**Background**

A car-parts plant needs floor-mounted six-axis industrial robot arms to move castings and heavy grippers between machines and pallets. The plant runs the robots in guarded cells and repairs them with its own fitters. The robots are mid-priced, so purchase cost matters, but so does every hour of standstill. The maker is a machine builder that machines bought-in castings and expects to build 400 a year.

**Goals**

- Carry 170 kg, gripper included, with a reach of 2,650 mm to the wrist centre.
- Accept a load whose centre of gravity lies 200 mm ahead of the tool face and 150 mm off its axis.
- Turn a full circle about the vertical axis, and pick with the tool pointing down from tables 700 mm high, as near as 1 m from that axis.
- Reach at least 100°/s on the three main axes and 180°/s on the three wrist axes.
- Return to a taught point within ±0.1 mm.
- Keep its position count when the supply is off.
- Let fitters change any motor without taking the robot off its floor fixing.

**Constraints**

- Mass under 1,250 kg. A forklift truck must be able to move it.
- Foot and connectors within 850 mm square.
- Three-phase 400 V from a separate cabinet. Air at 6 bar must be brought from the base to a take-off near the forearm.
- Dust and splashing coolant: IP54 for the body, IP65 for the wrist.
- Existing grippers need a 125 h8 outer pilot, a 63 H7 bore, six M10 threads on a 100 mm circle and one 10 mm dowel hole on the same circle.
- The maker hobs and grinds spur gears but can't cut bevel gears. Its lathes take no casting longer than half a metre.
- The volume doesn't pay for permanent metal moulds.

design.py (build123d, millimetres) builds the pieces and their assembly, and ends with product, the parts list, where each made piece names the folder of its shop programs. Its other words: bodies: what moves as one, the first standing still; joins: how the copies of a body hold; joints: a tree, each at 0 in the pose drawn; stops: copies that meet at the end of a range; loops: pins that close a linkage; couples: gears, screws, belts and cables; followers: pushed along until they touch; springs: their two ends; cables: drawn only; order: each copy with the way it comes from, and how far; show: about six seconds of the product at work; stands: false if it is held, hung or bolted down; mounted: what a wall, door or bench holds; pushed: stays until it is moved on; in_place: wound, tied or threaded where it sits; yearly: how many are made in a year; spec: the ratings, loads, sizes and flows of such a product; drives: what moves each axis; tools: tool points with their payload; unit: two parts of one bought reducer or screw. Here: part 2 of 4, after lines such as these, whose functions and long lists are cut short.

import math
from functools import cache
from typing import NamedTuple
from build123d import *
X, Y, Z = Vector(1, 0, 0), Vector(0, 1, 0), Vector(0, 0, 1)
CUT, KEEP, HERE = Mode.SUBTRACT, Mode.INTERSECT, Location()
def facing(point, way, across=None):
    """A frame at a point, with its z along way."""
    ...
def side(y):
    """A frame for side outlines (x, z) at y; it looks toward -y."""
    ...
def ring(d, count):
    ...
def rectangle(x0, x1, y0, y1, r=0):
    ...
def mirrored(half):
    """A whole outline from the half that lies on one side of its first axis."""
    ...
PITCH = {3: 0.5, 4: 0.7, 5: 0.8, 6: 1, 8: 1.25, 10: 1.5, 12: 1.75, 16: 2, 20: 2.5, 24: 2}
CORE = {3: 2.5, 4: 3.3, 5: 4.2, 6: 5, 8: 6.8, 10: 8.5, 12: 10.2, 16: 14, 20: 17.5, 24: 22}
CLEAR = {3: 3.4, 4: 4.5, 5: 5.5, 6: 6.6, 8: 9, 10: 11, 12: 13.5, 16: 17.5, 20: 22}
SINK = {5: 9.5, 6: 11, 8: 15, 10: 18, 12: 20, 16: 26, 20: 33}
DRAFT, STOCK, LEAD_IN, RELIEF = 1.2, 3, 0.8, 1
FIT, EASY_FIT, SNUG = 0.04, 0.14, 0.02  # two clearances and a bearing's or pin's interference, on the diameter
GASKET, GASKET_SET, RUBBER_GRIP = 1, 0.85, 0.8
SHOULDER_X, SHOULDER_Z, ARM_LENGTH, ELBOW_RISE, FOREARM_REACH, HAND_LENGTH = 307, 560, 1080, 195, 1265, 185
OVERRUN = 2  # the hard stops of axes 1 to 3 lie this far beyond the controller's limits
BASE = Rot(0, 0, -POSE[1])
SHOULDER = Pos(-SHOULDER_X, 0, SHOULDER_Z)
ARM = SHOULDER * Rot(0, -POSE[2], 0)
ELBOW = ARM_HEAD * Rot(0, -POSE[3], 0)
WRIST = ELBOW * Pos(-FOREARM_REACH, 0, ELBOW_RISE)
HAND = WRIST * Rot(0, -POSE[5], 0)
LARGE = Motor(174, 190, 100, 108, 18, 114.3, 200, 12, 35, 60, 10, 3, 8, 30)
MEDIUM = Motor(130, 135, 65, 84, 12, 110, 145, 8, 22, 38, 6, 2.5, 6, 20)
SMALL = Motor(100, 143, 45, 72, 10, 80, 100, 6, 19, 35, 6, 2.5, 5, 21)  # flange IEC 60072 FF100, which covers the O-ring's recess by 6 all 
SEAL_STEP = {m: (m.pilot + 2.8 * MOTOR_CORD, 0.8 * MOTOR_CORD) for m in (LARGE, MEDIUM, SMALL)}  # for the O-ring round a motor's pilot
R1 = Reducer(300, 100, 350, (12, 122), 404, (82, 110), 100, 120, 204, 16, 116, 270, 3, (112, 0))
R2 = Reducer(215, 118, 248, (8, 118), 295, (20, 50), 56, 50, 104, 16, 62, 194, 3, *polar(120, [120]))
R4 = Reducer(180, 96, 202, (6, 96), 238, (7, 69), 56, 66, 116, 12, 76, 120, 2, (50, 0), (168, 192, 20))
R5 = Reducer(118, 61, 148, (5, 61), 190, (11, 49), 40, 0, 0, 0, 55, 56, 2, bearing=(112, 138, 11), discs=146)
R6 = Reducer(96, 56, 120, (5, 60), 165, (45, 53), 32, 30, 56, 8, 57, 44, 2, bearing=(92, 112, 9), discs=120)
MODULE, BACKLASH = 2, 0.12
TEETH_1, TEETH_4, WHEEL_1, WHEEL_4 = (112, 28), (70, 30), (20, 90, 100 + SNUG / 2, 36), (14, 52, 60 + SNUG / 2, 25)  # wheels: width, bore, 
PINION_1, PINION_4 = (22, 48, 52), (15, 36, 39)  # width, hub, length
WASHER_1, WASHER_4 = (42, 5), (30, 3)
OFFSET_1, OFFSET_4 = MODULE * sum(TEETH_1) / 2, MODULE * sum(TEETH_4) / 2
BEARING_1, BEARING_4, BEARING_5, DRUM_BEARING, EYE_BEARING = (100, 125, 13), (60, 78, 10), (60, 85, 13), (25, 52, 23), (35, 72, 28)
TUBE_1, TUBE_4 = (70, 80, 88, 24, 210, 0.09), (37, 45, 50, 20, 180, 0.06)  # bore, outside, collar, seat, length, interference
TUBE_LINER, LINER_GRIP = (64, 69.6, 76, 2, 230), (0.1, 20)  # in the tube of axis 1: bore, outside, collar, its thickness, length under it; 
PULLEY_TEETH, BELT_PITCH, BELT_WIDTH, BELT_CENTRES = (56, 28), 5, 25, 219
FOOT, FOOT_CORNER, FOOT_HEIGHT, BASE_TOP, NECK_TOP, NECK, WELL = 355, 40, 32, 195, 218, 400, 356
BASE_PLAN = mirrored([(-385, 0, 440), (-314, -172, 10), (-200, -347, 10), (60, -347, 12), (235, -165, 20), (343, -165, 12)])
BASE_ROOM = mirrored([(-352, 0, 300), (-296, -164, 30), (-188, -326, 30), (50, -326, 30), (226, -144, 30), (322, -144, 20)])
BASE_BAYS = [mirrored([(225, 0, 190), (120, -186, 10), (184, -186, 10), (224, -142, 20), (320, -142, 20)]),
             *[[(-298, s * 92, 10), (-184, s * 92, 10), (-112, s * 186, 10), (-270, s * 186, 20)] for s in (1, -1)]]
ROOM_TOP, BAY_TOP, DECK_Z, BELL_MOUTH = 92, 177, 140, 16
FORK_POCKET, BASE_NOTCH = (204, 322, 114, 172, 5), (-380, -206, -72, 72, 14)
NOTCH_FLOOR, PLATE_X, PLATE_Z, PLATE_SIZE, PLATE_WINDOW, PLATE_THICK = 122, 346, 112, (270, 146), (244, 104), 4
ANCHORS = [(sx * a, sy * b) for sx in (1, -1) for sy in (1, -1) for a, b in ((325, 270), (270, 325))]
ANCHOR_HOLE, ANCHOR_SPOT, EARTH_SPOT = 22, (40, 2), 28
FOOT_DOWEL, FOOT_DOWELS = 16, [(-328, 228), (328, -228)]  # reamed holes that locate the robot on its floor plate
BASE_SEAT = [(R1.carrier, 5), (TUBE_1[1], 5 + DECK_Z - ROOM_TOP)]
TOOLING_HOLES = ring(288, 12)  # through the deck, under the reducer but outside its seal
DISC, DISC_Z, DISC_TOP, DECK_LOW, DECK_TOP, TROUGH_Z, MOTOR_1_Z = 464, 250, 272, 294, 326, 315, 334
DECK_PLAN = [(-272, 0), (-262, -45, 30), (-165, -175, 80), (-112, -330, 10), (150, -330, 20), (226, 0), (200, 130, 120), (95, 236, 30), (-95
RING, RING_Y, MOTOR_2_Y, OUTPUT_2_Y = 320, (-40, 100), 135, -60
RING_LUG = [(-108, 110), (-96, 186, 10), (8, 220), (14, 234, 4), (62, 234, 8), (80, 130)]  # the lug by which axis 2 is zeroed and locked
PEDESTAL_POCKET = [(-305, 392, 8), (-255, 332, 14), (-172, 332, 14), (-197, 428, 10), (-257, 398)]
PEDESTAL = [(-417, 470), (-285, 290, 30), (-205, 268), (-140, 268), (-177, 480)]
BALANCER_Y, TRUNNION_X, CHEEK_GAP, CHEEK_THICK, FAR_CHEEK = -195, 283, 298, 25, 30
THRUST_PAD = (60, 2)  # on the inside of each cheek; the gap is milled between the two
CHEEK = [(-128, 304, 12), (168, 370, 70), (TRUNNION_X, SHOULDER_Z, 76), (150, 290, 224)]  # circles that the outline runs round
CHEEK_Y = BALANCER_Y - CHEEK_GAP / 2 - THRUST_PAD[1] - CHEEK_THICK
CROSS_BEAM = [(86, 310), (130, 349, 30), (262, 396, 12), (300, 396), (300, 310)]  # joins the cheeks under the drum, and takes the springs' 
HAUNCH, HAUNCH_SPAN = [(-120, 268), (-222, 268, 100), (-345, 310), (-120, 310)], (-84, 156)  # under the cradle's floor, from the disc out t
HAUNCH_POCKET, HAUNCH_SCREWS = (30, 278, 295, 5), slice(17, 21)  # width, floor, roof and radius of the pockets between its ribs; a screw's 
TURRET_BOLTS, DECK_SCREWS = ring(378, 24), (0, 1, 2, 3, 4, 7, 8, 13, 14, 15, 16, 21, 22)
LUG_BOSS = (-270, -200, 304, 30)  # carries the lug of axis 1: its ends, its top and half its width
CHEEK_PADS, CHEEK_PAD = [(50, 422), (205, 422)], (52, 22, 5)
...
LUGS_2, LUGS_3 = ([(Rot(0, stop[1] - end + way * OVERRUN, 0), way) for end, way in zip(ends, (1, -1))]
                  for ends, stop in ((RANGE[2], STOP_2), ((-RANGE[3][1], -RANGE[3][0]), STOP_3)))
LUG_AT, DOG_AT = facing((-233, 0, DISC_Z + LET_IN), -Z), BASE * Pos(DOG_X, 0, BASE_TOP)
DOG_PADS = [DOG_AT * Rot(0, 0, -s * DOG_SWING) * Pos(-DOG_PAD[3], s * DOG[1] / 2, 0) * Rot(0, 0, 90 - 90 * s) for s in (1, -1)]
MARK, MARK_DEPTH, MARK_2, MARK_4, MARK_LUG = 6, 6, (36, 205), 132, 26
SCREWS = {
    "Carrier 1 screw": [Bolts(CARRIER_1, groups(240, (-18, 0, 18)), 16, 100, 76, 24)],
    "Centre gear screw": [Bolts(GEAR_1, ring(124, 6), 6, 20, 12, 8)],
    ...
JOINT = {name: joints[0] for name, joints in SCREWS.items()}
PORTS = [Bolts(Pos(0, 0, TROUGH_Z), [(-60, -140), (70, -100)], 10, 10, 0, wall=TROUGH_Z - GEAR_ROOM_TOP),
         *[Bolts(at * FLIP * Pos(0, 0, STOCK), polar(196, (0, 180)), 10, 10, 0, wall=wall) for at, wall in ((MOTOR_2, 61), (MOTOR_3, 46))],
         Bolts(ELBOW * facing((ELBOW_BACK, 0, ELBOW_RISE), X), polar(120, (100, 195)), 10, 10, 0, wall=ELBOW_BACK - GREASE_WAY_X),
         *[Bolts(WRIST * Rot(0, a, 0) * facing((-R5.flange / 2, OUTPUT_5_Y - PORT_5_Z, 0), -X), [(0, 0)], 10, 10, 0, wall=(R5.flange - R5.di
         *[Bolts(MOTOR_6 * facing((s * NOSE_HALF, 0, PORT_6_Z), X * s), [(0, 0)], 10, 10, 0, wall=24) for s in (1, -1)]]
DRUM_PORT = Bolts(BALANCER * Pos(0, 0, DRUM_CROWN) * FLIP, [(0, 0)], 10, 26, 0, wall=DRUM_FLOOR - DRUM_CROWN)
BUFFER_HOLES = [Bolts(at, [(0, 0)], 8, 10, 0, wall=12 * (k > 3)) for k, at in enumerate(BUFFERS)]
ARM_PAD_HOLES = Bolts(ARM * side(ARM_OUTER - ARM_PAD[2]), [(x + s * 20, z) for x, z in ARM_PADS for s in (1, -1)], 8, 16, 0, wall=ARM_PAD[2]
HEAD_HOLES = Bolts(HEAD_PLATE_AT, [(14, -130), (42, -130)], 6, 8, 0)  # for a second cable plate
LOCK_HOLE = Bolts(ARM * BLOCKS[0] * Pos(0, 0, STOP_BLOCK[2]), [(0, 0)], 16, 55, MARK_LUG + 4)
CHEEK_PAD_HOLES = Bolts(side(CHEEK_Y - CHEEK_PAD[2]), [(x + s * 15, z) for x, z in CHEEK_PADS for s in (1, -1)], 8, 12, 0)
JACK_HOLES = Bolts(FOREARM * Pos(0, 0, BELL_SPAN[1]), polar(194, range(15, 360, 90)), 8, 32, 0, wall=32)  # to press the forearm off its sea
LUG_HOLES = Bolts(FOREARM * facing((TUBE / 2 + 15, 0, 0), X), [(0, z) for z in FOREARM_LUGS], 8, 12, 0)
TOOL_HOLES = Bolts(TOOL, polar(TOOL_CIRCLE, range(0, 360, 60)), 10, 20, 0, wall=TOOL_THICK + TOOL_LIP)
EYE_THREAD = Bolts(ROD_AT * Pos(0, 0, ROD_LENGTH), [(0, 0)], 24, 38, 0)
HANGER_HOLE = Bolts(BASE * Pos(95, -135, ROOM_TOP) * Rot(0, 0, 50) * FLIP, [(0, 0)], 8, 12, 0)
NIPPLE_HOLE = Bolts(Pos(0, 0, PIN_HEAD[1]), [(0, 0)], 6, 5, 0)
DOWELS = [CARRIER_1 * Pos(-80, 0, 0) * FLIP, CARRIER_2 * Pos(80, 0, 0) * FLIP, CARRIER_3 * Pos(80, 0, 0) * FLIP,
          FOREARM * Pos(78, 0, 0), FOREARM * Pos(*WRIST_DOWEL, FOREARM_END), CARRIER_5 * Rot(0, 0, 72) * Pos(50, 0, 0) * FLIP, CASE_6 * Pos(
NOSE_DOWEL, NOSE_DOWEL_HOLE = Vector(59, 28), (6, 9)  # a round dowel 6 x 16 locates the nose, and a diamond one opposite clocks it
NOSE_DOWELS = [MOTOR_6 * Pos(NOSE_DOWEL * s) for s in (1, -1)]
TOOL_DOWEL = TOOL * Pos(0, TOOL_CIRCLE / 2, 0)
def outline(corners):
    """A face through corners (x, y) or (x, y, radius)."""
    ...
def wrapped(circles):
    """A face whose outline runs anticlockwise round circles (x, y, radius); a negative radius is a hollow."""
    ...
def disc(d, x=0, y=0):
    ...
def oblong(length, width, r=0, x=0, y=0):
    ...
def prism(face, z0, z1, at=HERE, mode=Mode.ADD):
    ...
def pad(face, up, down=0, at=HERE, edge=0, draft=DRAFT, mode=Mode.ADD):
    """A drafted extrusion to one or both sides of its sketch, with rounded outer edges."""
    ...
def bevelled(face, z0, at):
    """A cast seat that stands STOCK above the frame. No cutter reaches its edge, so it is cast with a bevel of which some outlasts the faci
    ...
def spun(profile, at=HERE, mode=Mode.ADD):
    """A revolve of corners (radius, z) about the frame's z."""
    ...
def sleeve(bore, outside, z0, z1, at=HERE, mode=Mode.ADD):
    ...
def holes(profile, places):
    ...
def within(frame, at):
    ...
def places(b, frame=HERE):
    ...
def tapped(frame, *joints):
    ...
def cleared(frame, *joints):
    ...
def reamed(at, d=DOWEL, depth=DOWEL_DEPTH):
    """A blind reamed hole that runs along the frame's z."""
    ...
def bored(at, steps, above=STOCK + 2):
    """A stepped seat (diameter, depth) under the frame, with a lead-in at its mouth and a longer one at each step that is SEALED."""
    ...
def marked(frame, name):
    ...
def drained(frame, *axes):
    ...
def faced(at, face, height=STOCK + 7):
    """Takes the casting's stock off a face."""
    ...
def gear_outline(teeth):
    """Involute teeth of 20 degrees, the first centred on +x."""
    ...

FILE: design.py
def keyed_bore(m, z0, z1):
    prism(disc(m.shaft), z0, z1, mode=CUT)
    prism(outline(rectangle(0, m.shaft / 2 + m.key_rise + 0.3, -m.key / 2, m.key / 2)), z0, z1, mode=CUT)


# ---------------------------------------------------------------- castings: skin with stock, cored room, machining

ALONG_X = facing((0, 0, 0), X)  # for sections (y, z)


@cache
def base_skin():
    with BuildPart() as part:
        a, b = FOOT, FOOT - FOOT_CORNER
        pad(outline(mirrored([(-a, -b, 12), (-b, -a, 12), (b, -a, 12), (a, -b, 12)])), FOOT_HEIGHT + STOCK, at=Pos(0, 0, -STOCK), edge=4)
        pad(outline(BASE_PLAN), BASE_TOP - FOOT_HEIGHT, at=Pos(0, 0, FOOT_HEIGHT), edge=4, draft=2)
        r = NECK / 2
        spun([(0, BASE_TOP - 5), (r + 5, BASE_TOP - 5), (r + 5 - 0.5, BASE_TOP + 1), (r, BASE_TOP + 6, 6), (r - 1, NECK_TOP, 3), (0, NECK_TOP)])
        pad(disc(WELL + 4), 0, NECK_TOP - DECK_Z - BASE_SEAT[0][1], Pos(0, 0, NECK_TOP), edge=4, mode=CUT)
        pad(outline(rectangle(*BASE_NOTCH)), 0, BASE_TOP + 1 - NOTCH_FLOOR, Pos(0, 0, BASE_TOP + 1), edge=8, draft=2, mode=CUT)
        for at in DOG_PADS:
            pad(oblong(*DOG_RIB, 6, 0, DOG_PAD[1] - STOCK + DOG_RIB[1] / 2), DOG_PAD[2], at=within(BASE, at), edge=2)
        bevelled(oblong(PLATE_SIZE[0] + 6, PLATE_SIZE[1] + 4, 8), -20, within(BASE, PLATE_SEAT))
    return part.part


@cache
def base_room():
    with BuildPart() as part:
        pad(outline(BASE_ROOM), ROOM_TOP + 10, at=Pos(0, 0, -10), edge=8, draft=2)
        for bay in BASE_BAYS:
            pad(outline(bay), BAY_TOP - ROOM_TOP + 20, at=Pos(0, 0, ROOM_TOP - 20), edge=6)
        prism(oblong(*PLATE_WINDOW, 10), -45, 10, within(BASE, PLATE_SEAT))
        r = TUBE_1[1] / 2 - STOCK
        spun([(0, ROOM_TOP - 1), (r + BELL_MOUTH, ROOM_TOP - 1), (r, ROOM_TOP + BELL_MOUTH), (r, DECK_Z + 15), (0, DECK_Z + 15)])
        pad(disc(DOG_BOSS[0]), 0, BASE_TOP - DOG_BOSS[1], within(BASE, DOG_AT), mode=CUT)
    return part.part


def fork_pocket(way):
    with BuildPart() as part:
        y0, y1, z0, z1, r = FORK_POCKET
        prism(outline(rectangle(way * y0, way * y1, z0, z1, r)), -320, 230, ALONG_X)
    return part.part


def dog_sweep():
    """The fan in which the dog swings and its pads lie; its sides are the ribs' milled faces."""
    apex, slope = (DOG[1] / 2 + DOG_PAD[1]) / math.sin(math.radians(DOG_SWING)), math.tan(math.radians(DOG_SWING))
    return outline(mirrored([(x, (x - apex) * slope, 10) for x in (20, -80)]))


def make_base():
    with BuildPart() as part:
        add(base_skin())
        add([base_room(), fork_pocket(1), fork_pocket(-1)], mode=CUT)
        faced(FLIP, oblong(3 * FOOT, 3 * FOOT))
        bored(Pos(0, 0, DECK_Z + BASE_SEAT[0][1]), BASE_SEAT)
        r, (spot, depth) = ANCHOR_HOLE / 2, ANCHOR_SPOT
        holes([(0, 1), (spot / 2, 1), (spot / 2, -depth), (r, -depth), (r, -40), (0, -40)], [Pos(x, y, FOOT_HEIGHT) for x, y in ANCHORS])
        faced(within(BASE, JOINT["Earth screw"].at), disc(EARTH_SPOT), 2)
        faced(within(BASE, DOG_AT), dog_sweep(), DOG[2])
        bored(within(BASE, DOG_AT), [(DOG_PIVOT[0], LET_IN)])
        faced(within(BASE, PLATE_SEAT), oblong(PLATE_SIZE[0] + 10, PLATE_SIZE[1] + 8))
        for x, y in FOOT_DOWELS:
            prism(disc(FOOT_DOWEL, x, y), 0, FOOT_HEIGHT, mode=CUT)
        for x, y in TOOLING_HOLES:
            prism(disc(CORE[8], x, y), ROOM_TOP, DECK_Z, mode=CUT)
        tapped(BASE, *[JOINT[name + " screw"] for name in ("Carrier 1", "Plate", "Dog")], *SCREWS["Earth screw"], *SCREWS["Pad screw"], HANGER_HOLE)
        drained(BASE, 1)
        marked(BASE, "Base")
        reamed(within(BASE, DOWELS[0]))
    return part.part


@cache
def trough():
    """The room between the turret's cheeks."""
    near = CHEEK_Y + CHEEK_THICK
    with BuildPart() as part:
        prism(outline([(near, 700), (near, TROUGH_Z, 24), (-62, TROUGH_Z, 5), (-62, 700)]), -300, 420, ALONG_X)
        prism(outline([(-100, 700), (-100, TROUGH_Z), (-FAR_CHEEK, TROUGH_Z, 8), (-FAR_CHEEK, 700)]), 100, 420, ALONG_X)
        prism(outline([(-135, DECK_TOP - 3), (105, DECK_TOP - 3, 30), (190, 700), (-135, 700)]), 0, 70, side(0))
        prism(outline(CROSS_BEAM), FAR_CHEEK, -CHEEK_Y, side(0), CUT)
        pad(disc(100, TRUNNION_X, SHOULDER_Z), -BALANCER_Y - CHEEK_GAP / 2 - THRUST_PAD[1], at=side(0), edge=3, mode=CUT)
        for at in THRUST_FACES:
            prism(disc(THRUST_PAD[0]), -THRUST_PAD[1] - 1, STOCK, at, CUT)
    return part.part


def haunch_pockets(floor):
    width, _, roof, corner = HAUNCH_POCKET
    for x, y in TURRET_BOLTS[HAUNCH_SCREWS]:
        prism(outline(rectangle(x - width / 2, x + width / 2, floor, roof, corner)), -y, -CHEEK_Y, side(0), CUT)


@cache
def turret_skin():
    with BuildPart() as part:
        # cradle for the balancer, on the deck
        pad(wrapped(CHEEK), -CHEEK_Y, at=side(0), edge=4)
        prism(outline([(CHEEK_Y - 1, 700), (CHEEK_Y - 1, 298, 48), (10, 288), (10, 700)]), -300, 420, ALONG_X, KEEP)
        with BuildPart():
            pad(outline(rectangle(-320, 280, DECK_LOW, DECK_TOP)), 340, 250, side(0))
            prism(outline(DECK_PLAN), DISC_Z, 400, mode=KEEP)
        add(trough(), mode=CUT)
        with BuildPart():
            pad(outline(rectangle(*HAUNCH_SPAN, DISC_Z, DECK_TOP)), -CHEEK_Y, at=side(0))
            prism(outline(HAUNCH), -300, 420, ALONG_X, KEEP)
            haunch_pockets(DISC_Z)
        for x, z in CHEEK_PADS:
            pad(oblong(*CHEEK_PAD[:2], 5, x, z), CHEEK_PAD[2], at=side(CHEEK_Y), draft=10)
        # disc on reducer 1, and the boss of motor 1
        r = DISC / 2
        spun([(0, DISC_Z - STOCK), (r, DISC_Z - STOCK), (r, DISC_TOP, 5), (r - 24, DISC_TOP + 6, 8), (r - 24, 308), (0, 308)])
        haunch_pockets(HAUNCH_POCKET[1])
        pad(outline(rectangle(*LUG_BOSS[:2], DISC_Z + RELIEF, LUG_BOSS[2], 3)), LUG_BOSS[3], LUG_BOSS[3], side(0))
        pad(outline(rectangle(*MOTOR_1_BOSS[:2], 304, MOTOR_1_Z + 8)), 0, MOTOR_1_BOSS[3], side(0))
        pad(outline(rectangle(-GLAND_1_BOSS[0], GLAND_1_BOSS[0], 304, MOTOR_1_Z + STOCK + 1)), GLAND_1_BOSS[1], at=side(0))
        # shoulder ring on its pedestal
        pad(outline(PEDESTAL), -RING_Y[0] - 2, RING_Y[1], side(0), edge=6)
        pad(outline(PEDESTAL_POCKET), RING_Y[1], at=side(RING_Y[1] + 1), edge=4, mode=CUT)
        pad(disc(RING), -RING_Y[0], RING_Y[1], SHOULDER * side(0), edge=5)
        pad(disc(232), 0, MOTOR_2_Y + STOCK - RING_Y[1], SHOULDER * side(RING_Y[1]))
        pad(outline(RING_LUG), 0, MARK_LUG, SHOULDER * side(0), edge=2)
        for turn, way in LUGS_2:
            tail = (225, 45) if way < 0 else (110, 100)
            lug = [(STOP_GAP - 1, 120), (STOP_GAP - 1, STOP_2[0] + 20, 4), (STOP_GAP + 24, STOP_2[0] + 20, 8), (STOP_GAP + 50, 165, 40), tail]
            pad(outline([(way * c[0], *c[1:]) for c in lug]), 39, 8, SHOULDER * turn * side(0), edge=2)
    return part.part


@cache
def gear_room():
    with BuildPart() as part:
        r = R1.body / 2 - STOCK
        spun([(0, DISC_Z - 10), (r, DISC_Z - 10), (r + 1, DISC_Z + 16), (r + 1, GEAR_ROOM_TOP, 2), (TURRET_CORE / 2, GEAR_ROOM_TOP), (TURRET_CORE / 2, 350), (0, 350)])
    return part.part


def grease_room(gear_space):
    """The cored room round reducer 2 or 3, in the reducer's frame."""
    r, (low, high) = R2.body / 2, R2.flange_span
    with BuildPart() as part:
        spun([(0, low - 5), (R2.flange / 2 - STOCK, low - 5), (R2.flange / 2 - STOCK, high - STOCK), (r - STOCK, high - STOCK), (r - STOCK, high + 22), (r + 2, high + 27),
              (r + 2, R2.length + 4, 3), (gear_space / 2, R2.length + 4, 3), (gear_space / 2 - 2, GREASE_ROOM_TOP, 4), (MOTOR_CORE / 2, GREASE_ROOM_TOP), (MOTOR_CORE / 2, 210), (0, 210)])
    return part.part


def lug_pocket():
    """Its walls take the blow on the lug"""
    return oblong(TURRET_LUG[0] + 2 * FIT, TURRET_LUG[1] + 2 * FIT, 6)


def make_turret():
    with BuildPart() as part:
        add(turret_skin())
        add([gear_room(), CASE_2 * grease_room(GEAR_SPACE_2)], mode=CUT)
        underside = Pos(0, 0, DISC_Z) * FLIP
        faced(underside, disc(DISC + 10))
        bored(underside, TURRET_SEAT)
        bored(Pos(0, 0, GEAR_ROOM_TOP) * FLIP, TURRET_CENTRE)
        faced(MOTOR_1 * FLIP, oblong(*MOTOR_1_FACE))
        faced(GLANDS[0], oblong(*GLAND_1_FACE))
        faced(LUG_AT, lug_pocket())
        faced(MOTOR_2 * FLIP, oblong(*MOTOR_FACE))
        bored(MOTOR_1 * FLIP, MOTOR_1_SEAT)
        bored(MOTOR_2 * FLIP, MOTOR_SEAT)
        bored(SHOULDER * side(RING_Y[0]), SHOULDER_SEAT)
        for at in THRUST_FACES:
            faced(at, disc(THRUST_PAD[0] + 2))
        cleared(HERE, JOINT["Turret screw"], JOINT["Cradle screw"], JOINT["Case 2 screw"])
        prism(disc(PIN, TRUNNION_X, SHOULDER_Z), -1, 1 - CHEEK_Y, side(0), CUT)
        prism(disc(CLEAR[LOCK_HOLE.size], 0, STOP_2[0]), -MARK_LUG - 1, 1, SHOULDER * Rot(0, STOP_2[1], 0) * side(0), CUT)
        tapped(HERE, *SCREWS["Large motor screw"][:2], *SCREWS["Pin screw"], SCREWS["Bracket screw"][0], JOINT["Lug screw"], *PORTS[:2], *BUFFER_HOLES[:2], CHEEK_PAD_HOLES, JOINT["Gland screw"])
        marked(HERE, "Turret")
    return part.part


def arm_front_view(wall=0):
    """The arm seen from the front (y, z): it steps in from the hub, and its outer face falls toward the head."""
    top, out = ARM_LENGTH + 170, ARM_OUTER + wall
    fall = (top - ARM_KNEE) * math.tan(math.radians(ARM_SLOPE))
    return outline([(HUB_Y - wall, -200), (HUB_Y - wall, 215, 120), (HEAD_Y - wall, 560, 900), (HEAD_Y - wall, top), (out + fall, top), (out, ARM_KNEE, 200), (out, -200)])


def arm_bevel(wall=0):
    x, z, r, slope = ARM_FACET
    run = 1 / math.tan(math.radians(slope))
    spun([(r - 70 * run, -70), (r + 10 * run, 10), (r - 70 * run, 10)], side(ARM_OUTER + 1.1 * wall) * Pos(x, z, 0) * Rot(0, 0, 180), CUT)

@cache
def arm_skin():
    with BuildPart() as part:
        pad(wrapped(ARM_EDGE + ARM_HUB), 0, 115, side(ARM_PARTING))
        pad(wrapped(ARM_EDGE + ARM_ARCH), 135, 0, side(ARM_PARTING))
        prism(arm_front_view(), -300, 300, ALONG_X, KEEP)
        flanks = [f for f in part.faces() if abs(f.normal_at().Y) < 0.1]
        rims = {e for f in flanks for e in f.edges() if abs(e.tangent_at(0.5).Y) < 0.5 and abs(e.center().Y - ARM_PARTING) > 1}
        fillet(list(rims), 5)
        arm_bevel()
        pad(oblong(40, 8, 0, 0, 4 - HUB), 0, 28, side(ARM_PARTING))  # flat for the gate
        pad(disc(HUB_SEAT[1][0] - 2 * STOCK), HUB_SEAT[1][1] - STOCK, at=side(HUB_Y), draft=3, mode=CUT)
        for x, z in ARM_PADS:
            pad(oblong(*ARM_PAD[:2], 12, x, z), ARM_PAD[2] + 2, at=side(ARM_OUTER + 2), edge=3, draft=5)
        for at in BLOCKS:
            pad(oblong(*STOP_BLOCK[:2], 5), STOP_BLOCK[2], at=at, edge=2)
    return part.part


def arm_scoop(wall=0, mode=Mode.ADD):
    r, (start, end) = SCOOP / 2 + wall, SCOOP_SPAN
    spun([(0, start - wall), (r, start - wall, SCOOP_CORNER + wall), (r, end), (0, end)], SCOOP_AT * Rot(0, 0, 180), mode)


@cache
def arm_room():
    with BuildPart() as part:
        inner = [(x, z, r - ARM_WALL - 1) for x, z, r in ARM_EDGE[2:]]
        prism(wrapped([(100, 100, 16), *inner, (-100, 100, 16)]), -130, 130, side(ARM_PARTING))
        prism(arm_front_view(ARM_WALL), -300, 300, ALONG_X, KEEP)
        arm_bevel(ARM_WALL)
        arm_scoop(ARM_WALL, CUT)
        prism(disc(RECESS + 30, 0, ARM_LENGTH), -140, 140, side(ARM_PARTING), CUT)
        prism(disc(2 * HUB - 20), -130, -50, side(ARM_PARTING), CUT)
        prism(disc(2 * (HUB - ARM_WALL)), -50, -15, side(ARM_PARTING))  # hub and crank are hollow
        prism(outline(rectangle(100, 150, -48, 48)), -50, -15, side(ARM_PARTING))
        prism(outline([(136, -62, 8), (244, 0, 26), (136, 72, 8)]), -86, -15, side(ARM_PARTING))
        # the open foot, where the harness and the balancer's rod go in
        prism(outline([(-128, -110), (270, -110), (270, 90), (95, 90), (95, 120), (-112, 120, 10)]), 0, FOOT_GAP, side(ARM_PARTING))
        prism(outline(rectangle(ARM_PARTING - FOOT_GAP, ARM_PARTING, *FOOT_ARCH)), 0, CRANK, ALONG_X)
        middle = ARM_PARTING - BALANCER_Y
        prism(disc(EYE_BOSS, CRANK), -1, middle - EYE_GAP / 2, side(ARM_PARTING), CUT)
        prism(disc(EYE_NOSE), -PIN_SEAT[1][1], STOCK - PIN_SEAT[0][1], within(ARM, ROD_PIN_AT), CUT)
        prism(disc(EYE_BOSS, CRANK), middle + EYE_GAP / 2, 100, side(ARM_PARTING), CUT)
        arm_scoop()
        for at in SCOOP_HOLES:
            prism(disc(CORE_HOLE), -ARM_WALL, 2 * ARM_WALL, at)
        # the recess in the head, the harness's window into it, and the core holes
        prism(disc(RECESS - 2 * STOCK, 0, ARM_LENGTH), STOCK, 90, side(RECESS_Y))
        prism(oblong(62, 130, 0, 46, ARM_LENGTH - 100), 5, 52, side(RECESS_Y))
        for x, z in ARM_PADS:
            prism(disc(CORE_HOLE, x, z), -125, 0, side(ARM_PARTING))
    return part.part


def make_lower_arm():
    with BuildPart() as part:
        add(arm_skin())
        add(arm_room(), mode=CUT)
        bored(facing((0, HUB_Y, 0), Y), HUB_SEAT)
        bored(facing((0, HEAD_Y, ARM_LENGTH), Y), HEAD_SEAT)
        prism(disc(RECESS, 0, ARM_LENGTH), 0, 90, side(RECESS_Y), CUT)
        cleared(ARM, JOINT["Carrier 3 screw"])
        tapped(ARM, JOINT["Carrier 2 screw"], JOINT["Rod pin screw"], *SCREWS["Bracket screw"][1:3], ARM_PAD_HOLES, HEAD_HOLES, LOCK_HOLE)
        bored(within(ARM, ROD_PIN_AT), PIN_SEAT)
        for at in places(SCREWS["Clamp screw"][1], ARM):  # room for the screws' tips
            prism(disc(CLEAR[8]), -TIP_ROOM, 0, at, CUT)
        for at in DOWELS[1:3]:
            reamed(within(ARM, at))
        drained(ARM, 2, 3)
        marked(ARM, "Lower arm")
    return part.part


def gland_outline(sizes, margin=0):
    outside, _, span = sizes
    return wrapped([circle for s in (1, -1) for circle in ((s * span / 2, 0, GLAND_EAR[0] / 2 + margin), (0, 0, outside / 2 + margin))])


@cache
def elbow_skin():
    with BuildPart() as part:
        prism(outline(ELBOW_BLOCK), ELBOW_FRONT - STOCK, ELBOW_BACK, ALONG_X)
        fillet(part.faces().sort_by(Axis.X)[-1].edges(), 6)
        bevelled(oblong(MOTOR_4_PAD, MOTOR_4_PAD, 16), -11, within(ELBOW, MOTOR_4) * FLIP)
        bevelled(gland_outline(GLAND_4, 1), -8, within(ELBOW, GLANDS[1]))
        prism(outline(rectangle(ELBOW_PARTING, 16, ELBOW_RISE - MARK_4 - 11, 80, 4)), ELBOW_FRONT - STOCK, ELBOW_FRONT + 18, ALONG_X)  # the lug that faces the forearm's
        pad(outline(ELBOW_WEB), 28, 50, side(ELBOW_PARTING), edge=6)
        r, top = ELBOW_RING / 2, MOTOR_3_Y + STOCK
        spun([(0, ELBOW_FACE_Y - STOCK), (r - 1, ELBOW_FACE_Y - STOCK), (r, ELBOW_PARTING), (r - 5, 12, 25), (r - 34, 38, 6), (r - 35, top), (0, top)], facing((0, 0, 0), Y, -Z))
        for turn, way in LUGS_3:
            x0, x1 = way * (STOP_GAP - 1.5), way * (STOP_GAP + 32)
            pad(outline(rectangle(x0, x1, STOP_3[0] - 20, STOP_3[0] + 22, 6)), 70, 12, turn * side(ELBOW_PARTING), edge=3)
            pad(outline([(x0 + way * 2, 125), (x1 + way * 45, 85), (x1 - way * 2, STOP_3[0] + 10), (x0 + way * 2, STOP_3[0] + 10)]), 26, 10, turn * side(ELBOW_PARTING))
    return part.part


@cache
def roll_room():
    with BuildPart() as part:
        r = R4.body / 2 - STOCK
        spun([(0, ELBOW_FRONT - 10), (r, ELBOW_FRONT - 10), (r, -219, 3), (78, -219, 3), (78, GREASE_WAY_X, 3), (48, GREASE_WAY_X, 3), (45, WHEEL_ROOM_X),
              (ROLL_CORE / 2, WHEEL_ROOM_X), (ROLL_CORE / 2, ELBOW_BACK + 10), (0, ELBOW_BACK + 10)], facing((0, 0, ELBOW_RISE), X))
        prism(outline(mirrored([(20, -70), (62, -98, 15), (156, -62, 15)])), -234, WHEEL_ROOM_X, facing((0, 0, ELBOW_RISE), X))
        prism(outline([(-234, 88, 8), (-150, 46, 8), (-125, 128, 8), (-234, 132)]), 6, 52, side(0))
        prism(disc(MOTOR_4_SEAT[-1][0] - 2 * STOCK, OFFSET_4, ELBOW_RISE), WHEEL_ROOM_X, ELBOW_BACK + 10, ALONG_X)
    return part.part


def make_elbow_housing():
    with BuildPart() as part:
        add(elbow_skin())
        add([roll_room(), within(ELBOW, CASE_3) * grease_room(GEAR_SPACE_3)], mode=CUT)
        front = facing((ELBOW_FRONT, 0, ELBOW_RISE), -X)
        faced(side(ELBOW_FACE_Y), disc(ELBOW_RING + 2))
        bored(side(ELBOW_FACE_Y), ELBOW_SEAT)
        faced(within(ELBOW, MOTOR_3) * FLIP, oblong(*MOTOR_FACE))
        bored(within(ELBOW, MOTOR_3) * FLIP, MOTOR_SEAT)
        faced(front, disc(460))
        bored(front, ROLL_SEAT)
        bored(facing((WHEEL_ROOM_X, 0, ELBOW_RISE), -X), ROLL_CENTRE)
        faced(within(ELBOW, MOTOR_4) * FLIP, oblong(*MOTOR_4_FACE), STOCK + 1)
        faced(within(ELBOW, GLANDS[1]), gland_outline(GLAND_4, 3), STOCK + 1)
        bored(within(ELBOW, MOTOR_4) * FLIP, MOTOR_4_SEAT)
        tapped(ELBOW, JOINT["Case 3 screw"], JOINT["Case 4 screw"], SCREWS["Large motor screw"][2], JOINT["Roll motor screw"], SCREWS["Bracket screw"][3], *PORTS[2:4], *BUFFER_HOLES[2:4], SCREWS["Gland screw"][1])
        marked(ELBOW, "Elbow housing")
    return part.part


def neck_section():
    """Where forearm and wrist meet: x up, y across, with draft from y = 0."""
    across, up, r = NECK_SECTION
    return outline(mirrored([(-up - 1, 0), (1 - up, -across, r), (up - 1, -across, r), (up + 1, 0)]))


@cache
def forearm_skin():
    low, high = BELL_SPAN[0] - STOCK, BELL_SPAN[1] + 2
    with BuildPart() as part:
        spun([(0, low), (BELL / 2, low), (BELL / 2, BELL_CONE[0], 3), (BELL_CONE[1] / 2, high, 10), (TUBE / 2, high + 3), (TUBE / 2, FOREARM_END),
              (0, FOREARM_END)])
        back = FOREARM_END - FOREARM_FLANGE
        with BuildPart():
            prism(neck_section(), back - 5, FOREARM_END + SPIGOT[1] + STOCK)
            spun([(0, back - 9), (120, back - 1), (120, back + 40), (0, back + 40)], mode=KEEP)
        spun([(TUBE / 2 - 1, back - 2 - ROOT_BEVEL), (TUBE / 2 + ROOT_BEVEL, back - 1), (TUBE / 2 - 1, back - 1)])
        for z in FOREARM_LUGS:
            spun([(0, -6), (15, -6), (12, 14.5, 2), (0, 15)], facing((TUBE / 2, 0, z), X))
        # two lugs; axis 4 is zeroed by the lower one
        pad(outline(rectangle(-MARK_4 - 11, -100, low, BELL_SPAN[0] + MARK_LUG, 4)), 12, 12, side(0), edge=3)
        pad(outline(rectangle(100, BELL / 2 + 6, -3, 15, 4)), 8, 8, side(0), edge=2)
    return part.part


@cache
def forearm_room():
    with BuildPart() as part:
        r, neck, inside = R4.carrier / 2 - STOCK, TUBE_4[1] / 2 - STOCK, TUBE / 2 - TUBE_WALL
        spun([(0, -20), (r, -20), (r, -STOCK), (neck, -STOCK), (neck, 22),
              (inside, 22, 20), (inside, FOREARM_END - 60), (TUBE_BORE / 2, FOREARM_END - 34), (TUBE_BORE / 2, FOREARM_END + 20), (0, FOREARM_END + 20)])
    return part.part


def make_forearm():
    back, end, r = FOREARM_END - FOREARM_FLANGE, FOREARM_END + SPIGOT[1], (SPIGOT[0] - EASY_FIT) / 2
    with BuildPart() as part:
        add(forearm_skin())
        add(forearm_room(), mode=CUT)
        mouth = Pos(0, 0, BELL_SPAN[0]) * FLIP
        faced(mouth, disc(BELL + 60))
        bored(mouth, BELL_SEAT)
        for x, y in ring(SHOULDER_CUT + SCALLOP, len(JOINT["Forearm screw"].spots)):
            faced(Pos(x, y, BELL_SPAN[1]), disc(SCALLOP), 6)
        sleeve(SHOULDER_CUT, 260, back - 6, back, mode=CUT)
        spun([(0, end), (r - LEAD_IN, end), (r, end - LEAD_IN), (r, FOREARM_END), (130, FOREARM_END), (130, end + 9), (0, end + 9)], mode=CUT)
        bored(Pos(0, 0, end), END_SEAT)
        cleared(FOREARM, JOINT["Forearm screw"], JOINT["Wrist screw"])
        tapped(FOREARM, LUG_HOLES, JACK_HOLES)
        drained(FOREARM, 4)
        marked(FOREARM, "Forearm")
        reamed(within(FOREARM, DOWELS[3]))
        reamed(within(FOREARM, DOWELS[4]) * FLIP)
    return part.part


def wrist_outline(inset=0, back=WRIST_BACK):
    """The wrist's side: round about axis 5, with cropped corners at the back."""
    r = 32
    crop = WRIST_CORNER - r * (2 - math.sqrt(2))
    x, z = back - r, WRIST_R - r
    return wrapped([(0, 0, WRIST_R - inset), *[(u, v, r - inset) for u, v in ((x - crop, -z), (x, crop - z), (x, z - crop), (x - crop, z))]])


def lid_outline(inset):
    """The part of the wrist's side that lies behind the cable cover."""
    x, z, crop = WRIST_BACK - inset, WRIST_R - inset, WRIST_CORNER - inset * (2 - math.sqrt(2))
    return outline(mirrored([(LID_EDGE + inset - 1, -z, 6), (x - crop, -z, 32 - inset), (x, crop - z, 32 - inset)]))


def belt_well(stock=0):
    """The deep part of the belt room, behind the web of reducer 5."""
    face = wrist_outline(BELT_RIM + stock).cut(disc(PITCH_WEB[0] + 2 * stock)).face()
    return face.fillet_2d(WELL_CORNER - stock, face.vertices().sort_by(Axis.X)[:2])


@cache
def wrist_skin():
    with BuildPart() as part:
        pad(wrist_outline(-3), STOCK - NEAR_Y, FAR_Y + STOCK, side(0))
        prism(neck_section(), WRIST_BACK - 45, NECK_X + STOCK, facing((0, 0, 0), X, Z))
    return part.part


@cache
def wrist_room():
    seat, let_in = within(WRIST, SEAT_5), R5.flange_span[1] - R5.flange_span[0]
    with BuildPart() as part:
        prism(outline(rectangle(-110, CHEEK_END, -110, 110)), -let_in, RELIEF, seat)
        prism(disc(PITCH_LAND), -STOCK, RELIEF, seat, CUT)
        prism(disc(PITCH_LAND), -let_in, -STOCK, seat)
        prism(outline(mirrored([(-110, -110), (FORK_ROOT + 38, -110), (FORK_ROOT, -65, 10)])), -FORK_Y[1], -FORK_Y[0], side(0))
        inside, outside, depth = CHEEK_GROOVE
        spun(rectangle(inside / 2, outside / 2, -depth, depth, 3), side(FORK_Y[1]))
        prism(belt_well(STOCK), STOCK, 30, side(BELT_FLOOR))
        prism(wrist_outline(BELT_RIM + STOCK), PITCH_WEB[1] + STOCK, 37, seat)
        prism(wrist_outline(RIM, CABLE_COVER_END), -40, 0, side(CABLE_FLOOR))
        prism(outline(MOTOR_ROOM), 14 - FAR_Y, 10 - BELT_FLOOR, side(0))
        for s in (1, -1):
            prism(outline(rectangle(*LEDGE[:2], s * LEDGE[2], s * WRIST_R, 6)), -LEDGE_Y[1], -LEDGE_Y[0], side(0), CUT)
        prism(lid_outline(RIM + 2), -20, 10, within(WRIST, LID_AT))
        prism(disc(R5.body - 2 * STOCK), 0, -NEAR_Y, side(0))
        prism(disc(BEARING_5[1] - 2 * STOCK), -100, 0, side(0))
        prism(disc(NECK_BORE), WRIST_BACK - 32, NECK_X + 10, ALONG_X)
        spun(rectangle(NECK_BORE / 4, NECK_ROOM[0] / 2, *NECK_ROOM[1:], 6), ALONG_X)
    return part.part


def make_wrist_fork():
    with BuildPart() as part:
        add(wrist_skin())
        add(wrist_room(), mode=CUT)
        for at in (BELT_COVER_SEAT, CABLE_COVER_SEAT):
            faced(within(WRIST, at), wrist_outline(-10))
        seat = within(WRIST, SEAT_5)
        faced(seat * Pos(0, 0, PITCH_WEB[1]), wrist_outline(BELT_RIM), 25)
        faced(side(BELT_FLOOR), belt_well(), 30)
        faced(seat * FLIP, disc(PITCH_RECESS), R5.flange_span[1])
        bored(seat * FLIP, PITCH_SEAT)
        cleared(WRIST, JOINT["Case 5 screw"])
        bored(facing((0, CABLE_FLOOR, 0), Y), TRUNNION_SEAT)
        faced(facing((NECK_X, 0, 0), X), disc(240))
        bored(facing((NECK_X, 0, 0), X), NECK_SEAT)
        for x, z in LEDGE_HOLES:
            prism(disc(CORE[8], x, z), -LEDGE_Y[1], -LEDGE_Y[0], side(0), CUT)
        tapped(WRIST, *[JOINT[name + " screw"] for name in ("Wrist", "Motor plate", "Tension block", "Belt cover", "Cable cover", "Lid")], *SCREWS["Plug foot screw"], SCREWS["Coil guide screw"][1],
               *BUFFER_HOLES[4:])
        marked(WRIST, "Wrist fork")
        reamed(within(WRIST, DOWELS[4]))
    return part.part


def cover_skin(back, height):
    run, rise = COVER_BEVEL
    with BuildPart() as part:
        loft([Pos(0, 0, z) * wrist_outline(inset, back) for z, inset in ((-COVER_STOCK, 0), (height - rise, 0.5), (height, run))], ruled=True)
    return part.part


def cover_room(back, height):
    run, rise = COVER_BEVEL
    with BuildPart() as part:
        loft([Pos(0, 0, z) * wrist_outline(inset, back) for z, inset in ((-COVER_STOCK - 1, RIM), (height - rise + 2, RIM + 1), (height - COVER_WALL, run + 3))], ruled=True)
    return part.part


def cover(back, height, screws):
    with BuildPart() as part:
        add(cover_skin(back, height))
        add(cover_room(back, height), mode=CUT)
        faced(FLIP, wrist_outline(-10))
        cleared(screws.at * Pos(0, 0, GASKET_SET), screws)
    return part.part


def make_belt_cover():
    return cover(WRIST_BACK, COVER_HEIGHT, JOINT["Belt cover screw"])


def make_cable_cover():
    return cover(CABLE_COVER_END, CABLE_COVER_HEIGHT, JOINT["Cable cover screw"])


@cache
def body_skin():
    with BuildPart() as part:
        pad(outline(mirrored([(BODY_ENDS[0] - 40, -BODY_HALF - 1, 24), (BODY_ENDS[1], -BODY_HALF - 1, 30)])), BODY_HALF, BODY_HALF, side(0), edge=18)
        faced(facing((BODY_ENDS[0] - STOCK, 0, 0), -X), disc(220), 50)
        pad(disc(BODY_BOSS), STOCK - BODY_Y[0], at=side(0))
        pad(disc(84), 0, BODY_Y[1] + STOCK, side(0))
    return part.part


def body_section(crop):
    half = BODY_ROOM[0] / 2
    return outline(mirrored([(-half, crop - half, 14), (crop - half, -half, 14), (half - crop, -half, 14), (half, crop - half, 14)]))


@cache
def body_room():
    (crop, depth, run_out), front = BODY_MOUTH, BODY_ENDS[0]
    mouth, room = body_section(crop), body_section(BODY_ROOM[1])
    with BuildPart() as part:
        prism(room, front + run_out, BODY_ROOM[2], ALONG_X)
        fillet(part.faces().sort_by(Axis.X)[-1].edges(), 13)
        loft([ALONG_X * Pos(0, 0, front + x) * section for x, section in ((depth, mouth), (run_out, room))], ruled=True)
        prism(mouth, front - 10, front + depth, ALONG_X)
    return part.part


def make_tilting_body():
    with BuildPart() as part:
        add(body_skin())
        add(body_room(), mode=CUT)
        near, far = side(BODY_Y[0]), facing((0, BODY_Y[1], 0), Y)
        for at in (near, far, within(HAND, MOTOR_6)):
            faced(at, disc(200))
        bored(near, BODY_SEAT)
        bored(far, STUB_SEAT)
        tapped(HAND, *[JOINT[name + " screw"] for name in ("Carrier 5", "Trunnion", "Nose")])
        marked(HAND, "Tilting body")
        reamed(within(HAND, DOWELS[5]))
        for at in NOSE_DOWELS:
            reamed(within(HAND, at) * FLIP, *NOSE_DOWEL_HOLE)
    return part.part


def nose_skin():
    with BuildPart() as part:
        pad(oblong(2 * NOSE_HALF + 1, 2 * NOSE_HALF + 1, 20), NOSE_LENGTH + 2 * STOCK, at=Pos(0, 0, -STOCK))
    return part.part


def make_nose():
    with BuildPart() as part:
        add(nose_skin())
        for at in (FLIP, Pos(0, 0, NOSE_LENGTH)):
            faced(at, disc(200))
        bored(Pos(0, 0, NOSE_LENGTH), NOSE_SEAT)
        bored(FLIP, [SEAL_STEP[SMALL]])
        for at in NOSE_DOWELS:
            reamed(within(MOTOR_6, at), *NOSE_DOWEL_HOLE)
        cleared(MOTOR_6, JOINT["Nose screw"], JOINT["Reducer 6 screw"])
        tapped(MOTOR_6, JOINT["Small motor screw"], *PORTS[6:])
        marked(MOTOR_6, "Nose")
    return part.part


@cache
def drum_skin():
    with BuildPart() as part:
        spun([(0, DRUM_CROWN), (DRUM / 2, DRUM_SPAN[0], 28), (DRUM / 2, DRUM_SPAN[1] + STOCK), (0, DRUM_SPAN[1] + STOCK)])
        pad(disc(84), BOSS_SPAN / 2 + STOCK, BOSS_SPAN / 2 + STOCK, side(0))
        length, width, z, height = DRUM_PAD
        with BuildPart():
            pad(oblong(length, width, 4, 0, z), 30, at=side(20 - DRUM / 2), draft=3)
            prism(disc(DRUM + 2 * height), *DRUM_SPAN, mode=KEEP)
        for z in DRUM_LUGS:
            pad(wrapped([(DRUM / 2 - 14, z, 24), (DRUM / 2 + 14, z, 15)]), 10, 10, side(0), edge=2)
    return part.part


@cache
def drum_room():
    with BuildPart() as part:
        spun([(0, DRUM_FLOOR), (DRUM_BORE / 2, DRUM_FLOOR, 8), (DRUM_BORE / 2, DRUM_SPAN[1] + 10), (0, DRUM_SPAN[1] + 10)])
    return part.part


def make_balancer_drum():
    with BuildPart() as part:
        add(drum_skin())
        add(drum_room(), mode=CUT)
        faced(Pos(0, 0, DRUM_SPAN[1]), disc(DRUM + 10))
        bored(Pos(0, 0, DRUM_SPAN[1]), DRUM_SEAT)
        for at in DRUM_BOSSES:
            faced(within(BALANCER, at), disc(90))
            bored(within(BALANCER, at), BOSS_SEAT)
        for z in DRUM_LUGS:
            prism(disc(LUG_EYE, DRUM / 2 + 14, z), -15, 15, side(0), CUT)
        tapped(BALANCER, JOINT["Cap screw"], DRUM_PORT)
    return part.part


def piston_skin():
    outside, thick, hub, length = PISTON
    back, top = -thick - STOCK, length - thick + STOCK
    steps = [corner for low, (d, high) in zip(SPRING_RISES, SPRING_STEPS) for corner in ((d / 2, low), (d / 2 - 1, high))]
    with BuildPart() as part:
        spun([(0, back), (outside / 2, back), (outside / 2 - 0.5, 0), *steps, (hub / 2 + 2, SPRING_STEPS[-1][1], 6), (hub / 2, top), (0, top)])
    return part.part


def make_piston():
    outside, thick, _, length = PISTON
    with BuildPart() as part:
        add(piston_skin())
        for at in (Pos(0, 0, -thick) * FLIP, Pos(0, 0, length - thick)):
            faced(at, disc(outside + 2))
        sleeve(GUIDE_SPIGOT, SPRING_GUIDE[2], GUIDE_SHOULDER, length, mode=CUT)
        bored(Pos(0, 0, length - thick), [(ROD + FIT, length - thick - ROD_FOOT)])
        cleared(PISTON_AT, JOINT["Piston screw"])
    return part.part


# ---------------------------------------------------------------- turned, milled and hobbed pieces

def wheel_profile(teeth, sizes, bearing):
    width, bore, hub, length = sizes
    tip, seat, shoulder = MODULE * (teeth + 2) / 2, hub / 2, length + 1 - bearing[2]
    return [(bore / 2, 0), (tip, 0), (tip, width), (seat + 3, width), (seat + 3, shoulder), (seat, shoulder), (seat, length - LEAD_IN), (seat - LEAD_IN, length), (bore / 2, length)]


def pinion_profile(teeth, sizes, motor):
    width, hub, length = sizes
    tip, bore = MODULE * (teeth + 2) / 2, motor.shaft / 2
    return [(bore, 0), (hub / 2, 0), (hub / 2, length - width), (tip, length - width), (tip, length - LEAD_IN), (tip - LEAD_IN, length), (bore, length)]


def wheel(teeth, sizes, bearing, screws):
    with BuildPart() as part:
        spun(wheel_profile(teeth, sizes, bearing))
        prism(gear_outline(teeth), -1, sizes[3] + 1, mode=KEEP)
        cleared(screws.at, screws)
    return part.part


def pinion(teeth, sizes, motor):
    with BuildPart() as part:
        spun(pinion_profile(teeth, sizes, motor))
        prism(gear_outline(teeth), -1, sizes[2] + 1, mode=KEEP)
        keyed_bore(motor, 0, sizes[2])
    return part.part


def make_centre_gear():
    return wheel(TEETH_1[0], WHEEL_1, BEARING_1, JOINT["Centre gear screw"])


def make_roll_gear():
    return wheel(TEETH_4[0], WHEEL_4, BEARING_4, JOINT["Roll gear screw"])


def make_swing_pinion():
    return pinion(TEETH_1[1], PINION_1, LARGE)


def make_roll_pinion():
    return pinion(TEETH_4[1], PINION_4, MEDIUM)

def end_washer(sizes, motor):
    with BuildPart() as part:
        sleeve(CLEAR[motor.end_screw], sizes[0], 0, sizes[1])
    return part.part


def make_large_end_washer():
    return end_washer(WASHER_1, LARGE)


def make_small_end_washer():
    return end_washer(WASHER_4, MEDIUM)


def tube_profile(sizes):
    """A cable tube: pressed in up to its collar; a lip seal runs on the far end"""
    bore, outside, collar, seat, length, interference = sizes
    r, tight, top = outside / 2, (outside + interference) / 2, length - seat
    return [(bore / 2, 1.5 - seat), (bore / 2 + 1.5, -seat), (tight - LEAD_IN, -seat), (tight, 2 - seat), (tight, 0), (collar / 2, 0), (collar / 2, 4), (r, 4), (r, top - 3), (r - 1, top),
            (bore / 2 + 1.5, top), (bore / 2, top - 1.5)]


def make_base_tube():
    with BuildPart() as part:
        spun(tube_profile(TUBE_1))
    return part.part


def make_tube_liner():
    (bore, r, collar), (thick, length) = (d / 2 for d in TUBE_LINER[:3]), TUBE_LINER[3:]
    tight, seat = (TUBE_1[0] + LINER_GRIP[0]) / 2, LINER_GRIP[1]
    with BuildPart() as part:
        spun([(bore, 4 - length), (bore + 1.5, -length), (r - 0.5, -length), (r, 1 - length), (r, -seat - 2), (tight, -seat), (tight, 0),
              (collar, 0), (collar, thick), (bore + 1.5, thick), (bore, thick - 4)])
    return part.part


def make_forearm_tube():
    with BuildPart() as part:
        spun(tube_profile(TUBE_4))
    return part.part


STUB_R, STUB_PILOT_R = (BEARING_5[0] + SNUG / 2) / 2, (STUB_SEAT[0][0] - FIT / 2) / 2
STUB_PROFILE = [(STUB[0] / 2, 1 - STUB[4]), (STUB[0] / 2 + 1, -STUB[4]), (STUB_PILOT_R - LEAD_IN, -STUB[4]), (STUB_PILOT_R, LEAD_IN - STUB[4]), (STUB_PILOT_R, 0), (STUB_R - LEAD_IN, 0), (STUB_R, LEAD_IN),
                (STUB_R, STUB[2]), (STUB[1] / 2, STUB[2]), (STUB[1] / 2, STUB[3]), (STUB[0] / 2 + 1, STUB[3]), (STUB[0] / 2, STUB[3] - 1)]
STUB_GROOVE_SPAN = (STUB[2] - BEARING_5[2] - STUB_GROOVE, STUB[2] - BEARING_5[2])


def make_wrist_trunnion():
    with BuildPart() as part:
        spun(STUB_PROFILE)
        sleeve(STUB_CIRCLIP[0], STUB[1], *STUB_GROOVE_SPAN, mode=CUT)
        cleared(STUB_AT, JOINT["Trunnion screw"])
        tapped(STUB_AT, JOINT["Coil guide screw"])
    return part.part


def make_tool_flange():
    r, back = TOOL_FLANGE / 2, -TOOL_THICK - TOOL_LIP
    with BuildPart() as part:
        spun([(0, 0), (r - 1.5, 0), (r, -1.5), (r, -14), (r - 3, -17), (r - 3, back), (0, back)])
        bored(HERE, [TOOL_PILOT])
        bored(Pos(0, 0, back) * FLIP, [(R6.carrier, TOOL_LIP)])
        cleared(TOOL, JOINT["Flange screw"])
        tapped(TOOL, TOOL_HOLES)
        reamed(within(TOOL, TOOL_DOWEL) * FLIP, 10)
        reamed(within(TOOL, DOWELS[6]))
        marked(TOOL, "Tool flange")
    return part.part


def pin_profile(length):
    r, (head, height) = (PIN - FIT / 2) / 2, PIN_HEAD
    return [(0, -length), (r - 1, -length), (r, 2 - length), (r, 0), (head / 2, 0), (head / 2, height - 1), (head / 2 - 1, height), (0, height)]


def pin(k):
    with BuildPart() as part:
        spun(pin_profile(PIN_LENGTHS[k]))
        cleared(PINS[k], SCREWS["Pin screw"][k])
        tapped(HERE, NIPPLE_HOLE)
        prism(disc(CORE[NIPPLE_HOLE.size]), -PIN_LENGTHS[k], PIN_HEAD[1], mode=CUT)  # a grease way leads from the nipple to the bearing's open side
    return part.part


def make_near_trunnion_pin():
    return pin(0)


def make_far_trunnion_pin():
    return pin(1)


def rod_pin_profile():
    """Its shank lies in the outer lobe, its tip in the bearing and the inner boss. One screw through it clamps the bearing's inner ring."""
    b, (shank, tip), end = JOINT["Rod pin screw"], ((d - FIT / 2) / 2 for d, _ in PIN_SEAT), 2 - PIN_SEAT[1][1]
    bore, sink, seat, head, top = CLEAR[b.size] / 2, SINK[b.size] / 2, b.grip - PIN_SEAT[1][1], PIN_HEAD[0] / 2, PIN_STANDOFF + PIN_HEAD[1]
    return [(bore, end), (tip - 1, end), (tip, end + 2), (tip, -PIN_SHOULDER), (THRUST_RING[0] / 2, -PIN_SHOULDER), (shank, 3 - PIN_SHOULDER), (shank, PIN_STANDOFF),
            (head, PIN_STANDOFF), (head, top - 1), (head - 1, top), (sink, top), (sink, seat), (bore, seat)]


def make_rod_pin():
    with BuildPart() as part:
        spun(rod_pin_profile())
    return part.part


def make_drum_cap():
    b, r, spigot, rise = JOINT["Cap screw"], DRUM / 2, (DRUM_SEAT[0][0] - 2 * EASY_FIT) / 2, CAP_SPIGOT
    with BuildPart() as part:
        spun([(0, -rise), (spigot - LEAD_IN, -rise), (spigot, LEAD_IN - rise), (spigot, 0), (r, 0), (r, CAP_THICK - 2), (r - 2, CAP_THICK), (0, CAP_THICK)])
        bored(Pos(0, 0, CAP_THICK), [(GUIDE[2], CAP_THICK + rise)])
        bored(Pos(0, 0, -rise) * FLIP, CAP_SEATS)
        cleared(CAP_AT, b._replace(sunk=0))
        holes(rectangle(0, CAP_SINK / 2, b.grip, b.grip + b.sunk), places(b, CAP_AT))
        tapped(CAP_AT, JOINT["Guide screw"])
    return part.part


def make_guide_tube():
    flange, thick, tube, length = GUIDE
    r, end = (tube - EASY_FIT) / 2, thick - length
    with BuildPart() as part:
        spun([(0, end), (r - LEAD_IN, end), (r, end + LEAD_IN), (r, 0), (flange / 2, 0), (flange / 2, thick - 1), (flange / 2 - 1, thick), (0, thick)])
        bored(Pos(0, 0, thick), [WIPER[1:], (BUSH[1], length)])
        cleared(GUIDE_AT, JOINT["Guide screw"])
    return part.part


def make_spring_guide():
    (bore, seat, r), (length, taper) = (d / 2 for d in SPRING_GUIDE[:3]), SPRING_GUIDE[3:]
    depth = SPRING_STEPS[-1][1] - GUIDE_SHOULDER + 2
    with BuildPart() as part:
        spun([(seat + LEAD_IN, 0), (r, 0), (r, length - taper), (bore + 2, length), (bore, length), (bore, depth), (seat, depth), (seat, LEAD_IN)])
    return part.part


def make_pull_rod():
    r, (long, deep) = ROD / 2, ROD_LEAD
    with BuildPart() as part:
        spun([(0, 0), (r - deep, 0), (r, long), (r, ROD_LENGTH - long), (r - deep, ROD_LENGTH), (0, ROD_LENGTH)])
        tapped(ROD_AT, JOINT["Piston screw"], EYE_THREAD)
    return part.part


def eye_outline():
    """The ring, and along +x the neck from which its shank is turned."""
    (x, r, width), end = EYE_NECK, EYE_REACH + EYE_THREAD.length
    return wrapped(mirrored([(0, 0, EYE[0] / 2), (x, -width / 2 - r, -r), (end - 2, 3 - width / 2, 3)]))


def make_rod_eye():
    """It is screwed home on its shoulder, and turned on with rod and piston until it lies in line with the trunnions."""
    r, (relief, width), end, lead, half = EYE_THREAD.size / 2, EYE_RELIEF, EYE_THREAD.length, PITCH[EYE_THREAD.size], EYE[1] / 2
    shoulder = facing((EYE_REACH, 0, 0), X)
    with BuildPart() as part:
        prism(eye_outline(), -half, half)
        faced(shoulder, disc(EYE[0]), end + STOCK)
        spun([(0, 0), (relief / 2, 0), (relief / 2, width), (r, width), (r, end - lead), (r - lead, end), (0, end)], shoulder)
        bored(Pos(0, 0, half), EYE_SEAT)
        sleeve(*CIRCLIP[:2], 0, CIRCLIP_GROOVE, Pos(0, 0, EYE_BEARING[2] / 2), CUT)
    return part.part


def make_thrust_ring():
    """Its rim centres it in the eye until the pin is in."""
    (shoulder, rim, thick, rim_thick), r = THRUST_RING, (EYE_BEARING[0] + EASY_FIT) / 2
    with BuildPart() as part:
        spun([(r, 0), (rim / 2, 0), (rim / 2, rim_thick), (shoulder / 2, rim_thick), (shoulder / 2, thick), (r + 0.5, thick), (r, thick - 0.5)])
    return part.part


def lug_outline():
    """Its straight flanks reach out past the dog's tip wherever that lies, and swing it; its bevels lie flat on the dog when this has swung right over."""
    x, y = TURRET_LUG[0] / 2, TURRET_LUG[1] / 2
    return outline(mirrored([(-x, LUG_BEVEL * math.tan(math.radians(DOG_SWING + OVERRUN)) - y, 3), (LUG_BEVEL - x, -y, 3), (x, -y, 6)]))


def make_turret_lug():
    with BuildPart() as part:
        prism(lug_outline(), 0, TURRET_LUG[2])
        cleared(LUG_AT, JOINT["Lug screw"])
    return part.part


def make_tension_block():
    with BuildPart() as part:
        prism(oblong(*TENSION_BLOCK[:2], 3), 0, TENSION_BLOCK[2])
        cleared(TENSIONER, JOINT["Tension block screw"])
        tapped(TENSIONER, JOINT["Jack screw"])
    return part.part


def dog_outline():
    length, width, _ = DOG
    return wrapped([(0, 0, 21), (-36, 31, -20), (width / 2 - length, 0, width / 2), (-36, -31, -20)])


def make_stop_dog():
    with BuildPart() as part:
        prism(dog_outline(), 0, DOG[2])
        bored(Pos(0, 0, DOG[2]), [(DOG_PIVOT[0], DOG[2])])
    return part.part


def dog_pivot_profile():
    (d, head, thick), top, bore = DOG_PIVOT, JOINT["Dog screw"].grip, CLEAR[JOINT["Dog screw"].size] / 2
    r = d / 2 - FIT
    return [(bore, 0), (r - 0.5, 0), (r, 0.5), (r, top - thick), (head / 2, top - thick), (head / 2, top), (bore, top)]


def make_dog_pivot():
    with BuildPart() as part:
        spun(dog_pivot_profile())
    return part.part


# ---------------------------------------------------------------- printed guides of the wrist's coil

def make_coil_drum():
    """It turns with the hand. The leads leave by the notch in its rim and are tied there, so that the coil doesn't pull at the grommet."""
    (outside, wall, height, skirt), (width, depth, angle) = COIL_DRUM, COIL_NOTCH
    r, hole, seat, notch = outside / 2, GROMMET[0] / 2 + 1, STUB[1] / 2 + 0.2, Rot(0, 0, angle) * ALONG_X
    with BuildPart() as part:
        spun([(hole, 0), (seat, 0), (seat, LEAD_IN - skirt), (seat + LEAD_IN, -skirt), (r, -skirt), (r, height, 1), (r - wall, height, 1), (r - wall, wall, 1), (hole, wall)])
        prism(oblong(width, 2 * depth, 5, 0, height), hole, outside, notch, CUT)
        for s in (1, -1):
            prism(disc(TIE_HOLE[0] / 2, s * width / 4, height - depth - 5), hole, outside, notch, CUT)
        for x, y in JOINT["Trunnion screw"].spots:
            prism(wrapped([(0, 0, 6), (x, y, 6)]), -1, wall + 1, mode=CUT)
        cleared(COIL_DRUM_AT, JOINT["Coil guide screw"])
    return part.part


def make_coil_liner():
    """It keeps the opened coil off the cast walls; the leads leave for their plugs by its gap."""
    hole, bore, wall, height = COIL_LINER
    first, last = COIL_LINER_GAP
    with BuildPart() as part:
        sleeve(hole, bore + 2 * wall + 2, 0, wall)
        with BuildSketch():
            SlotArc(Edge.make_circle((bore + wall) / 2, start_angle=last, end_angle=first + 360), wall)
        extrude(amount=height)
        cleared(COIL_LINER_AT, SCREWS["Coil guide screw"][1])
    return part.part


# ---------------------------------------------------------------- sheet, gaskets and the board

def motor_plate_face():
    x0, _, y0, y1 = MOTOR_PLATE
    with BuildSketch(mode=Mode.PRIVATE) as sketch:
        add(Pos(-BELT_CENTRES, 0, 0) * wrist_outline(RIM + 3))
        add(outline(mirrored([(PLATE_NOTCH[0], -PLATE_NOTCH[1], 3), (x0 + PLATE_CROP, -PLATE_NOTCH[1], 3), (x0, y0, 6), (100, y0)])), mode=KEEP)
        with Locations(*[(x - BELT_CENTRES, y) for x, y in JOINT["Motor plate screw"].spots]):
            SlotOverall(CLEAR[8] + 4, CLEAR[8], mode=CUT)
    return sketch.sketch.face()


def make_motor_plate():
    with BuildPart() as part:
        prism(motor_plate_face(), 0, MOTOR_PLATE_THICK)
        bored(FLIP, [(MEDIUM.pilot, MOTOR_PLATE_THICK)])
        tapped(PLATE_5, JOINT["Pitch motor screw"])
    return part.part


def pierced(face, *patterns):
    """A face less round holes (diameter, spots)."""
    return face.cut(*[disc(d, x, y) for d, spots in patterns for x, y in spots]).face()


def spot(frame, at):
    return tuple(within(frame, at).position)[:2]


def connector_plate_face():
    face = oblong(*PLATE_SIZE, 6).cut(*[oblong(span - 18, 35, 2, *spot(PLATE_AT, at)) for at, span in zip(SOCKETS, SOCKET_SPANS)]).face()
    standoffs = [tuple(at.position)[:2] for at in places(JOINT["Board screw"], PLATE_AT)]
    return pierced(face, (CLEAR[6], JOINT["Plate screw"].spots), (STANDOFF_HOLE, standoffs), (8, [spot(PLATE_AT, BATTERY_AT)]), (UNION_HOLE, [spot(PLATE_AT, UNION_AT)]))


def make_connector_plate():
    with BuildPart() as part:
        prism(connector_plate_face(), 0, PLATE_THICK)
        tapped(PLATE_AT, *SCREWS["Socket screw"], JOINT["Battery screw"])
    return part.part


def foot_plate_face():
    return pierced(outline(rectangle(*FOOT_PLATE)), (CLEAR[6], SCREWS["Bracket screw"][1].spots))


def make_foot_plate():
    with BuildPart() as part:
        prism(foot_plate_face(), 0, BRACKET_THICK)
        tapped(FOOT_PLATE_AT, SCREWS["Clamp screw"][1])
    return part.part


def make_head_plate():
    with BuildPart() as part:
        prism(pierced(outline(HEAD_PLATE), (CLEAR[6], SCREWS["Bracket screw"][2].spots), TIE_HOLE), 0, BRACKET_THICK)
    return part.part


def make_body_lid():
    with BuildPart() as part:
        prism(pierced(lid_outline(1), (CLEAR[4], JOINT["Lid screw"].spots)), 0, LID_THICK)
    return part.part
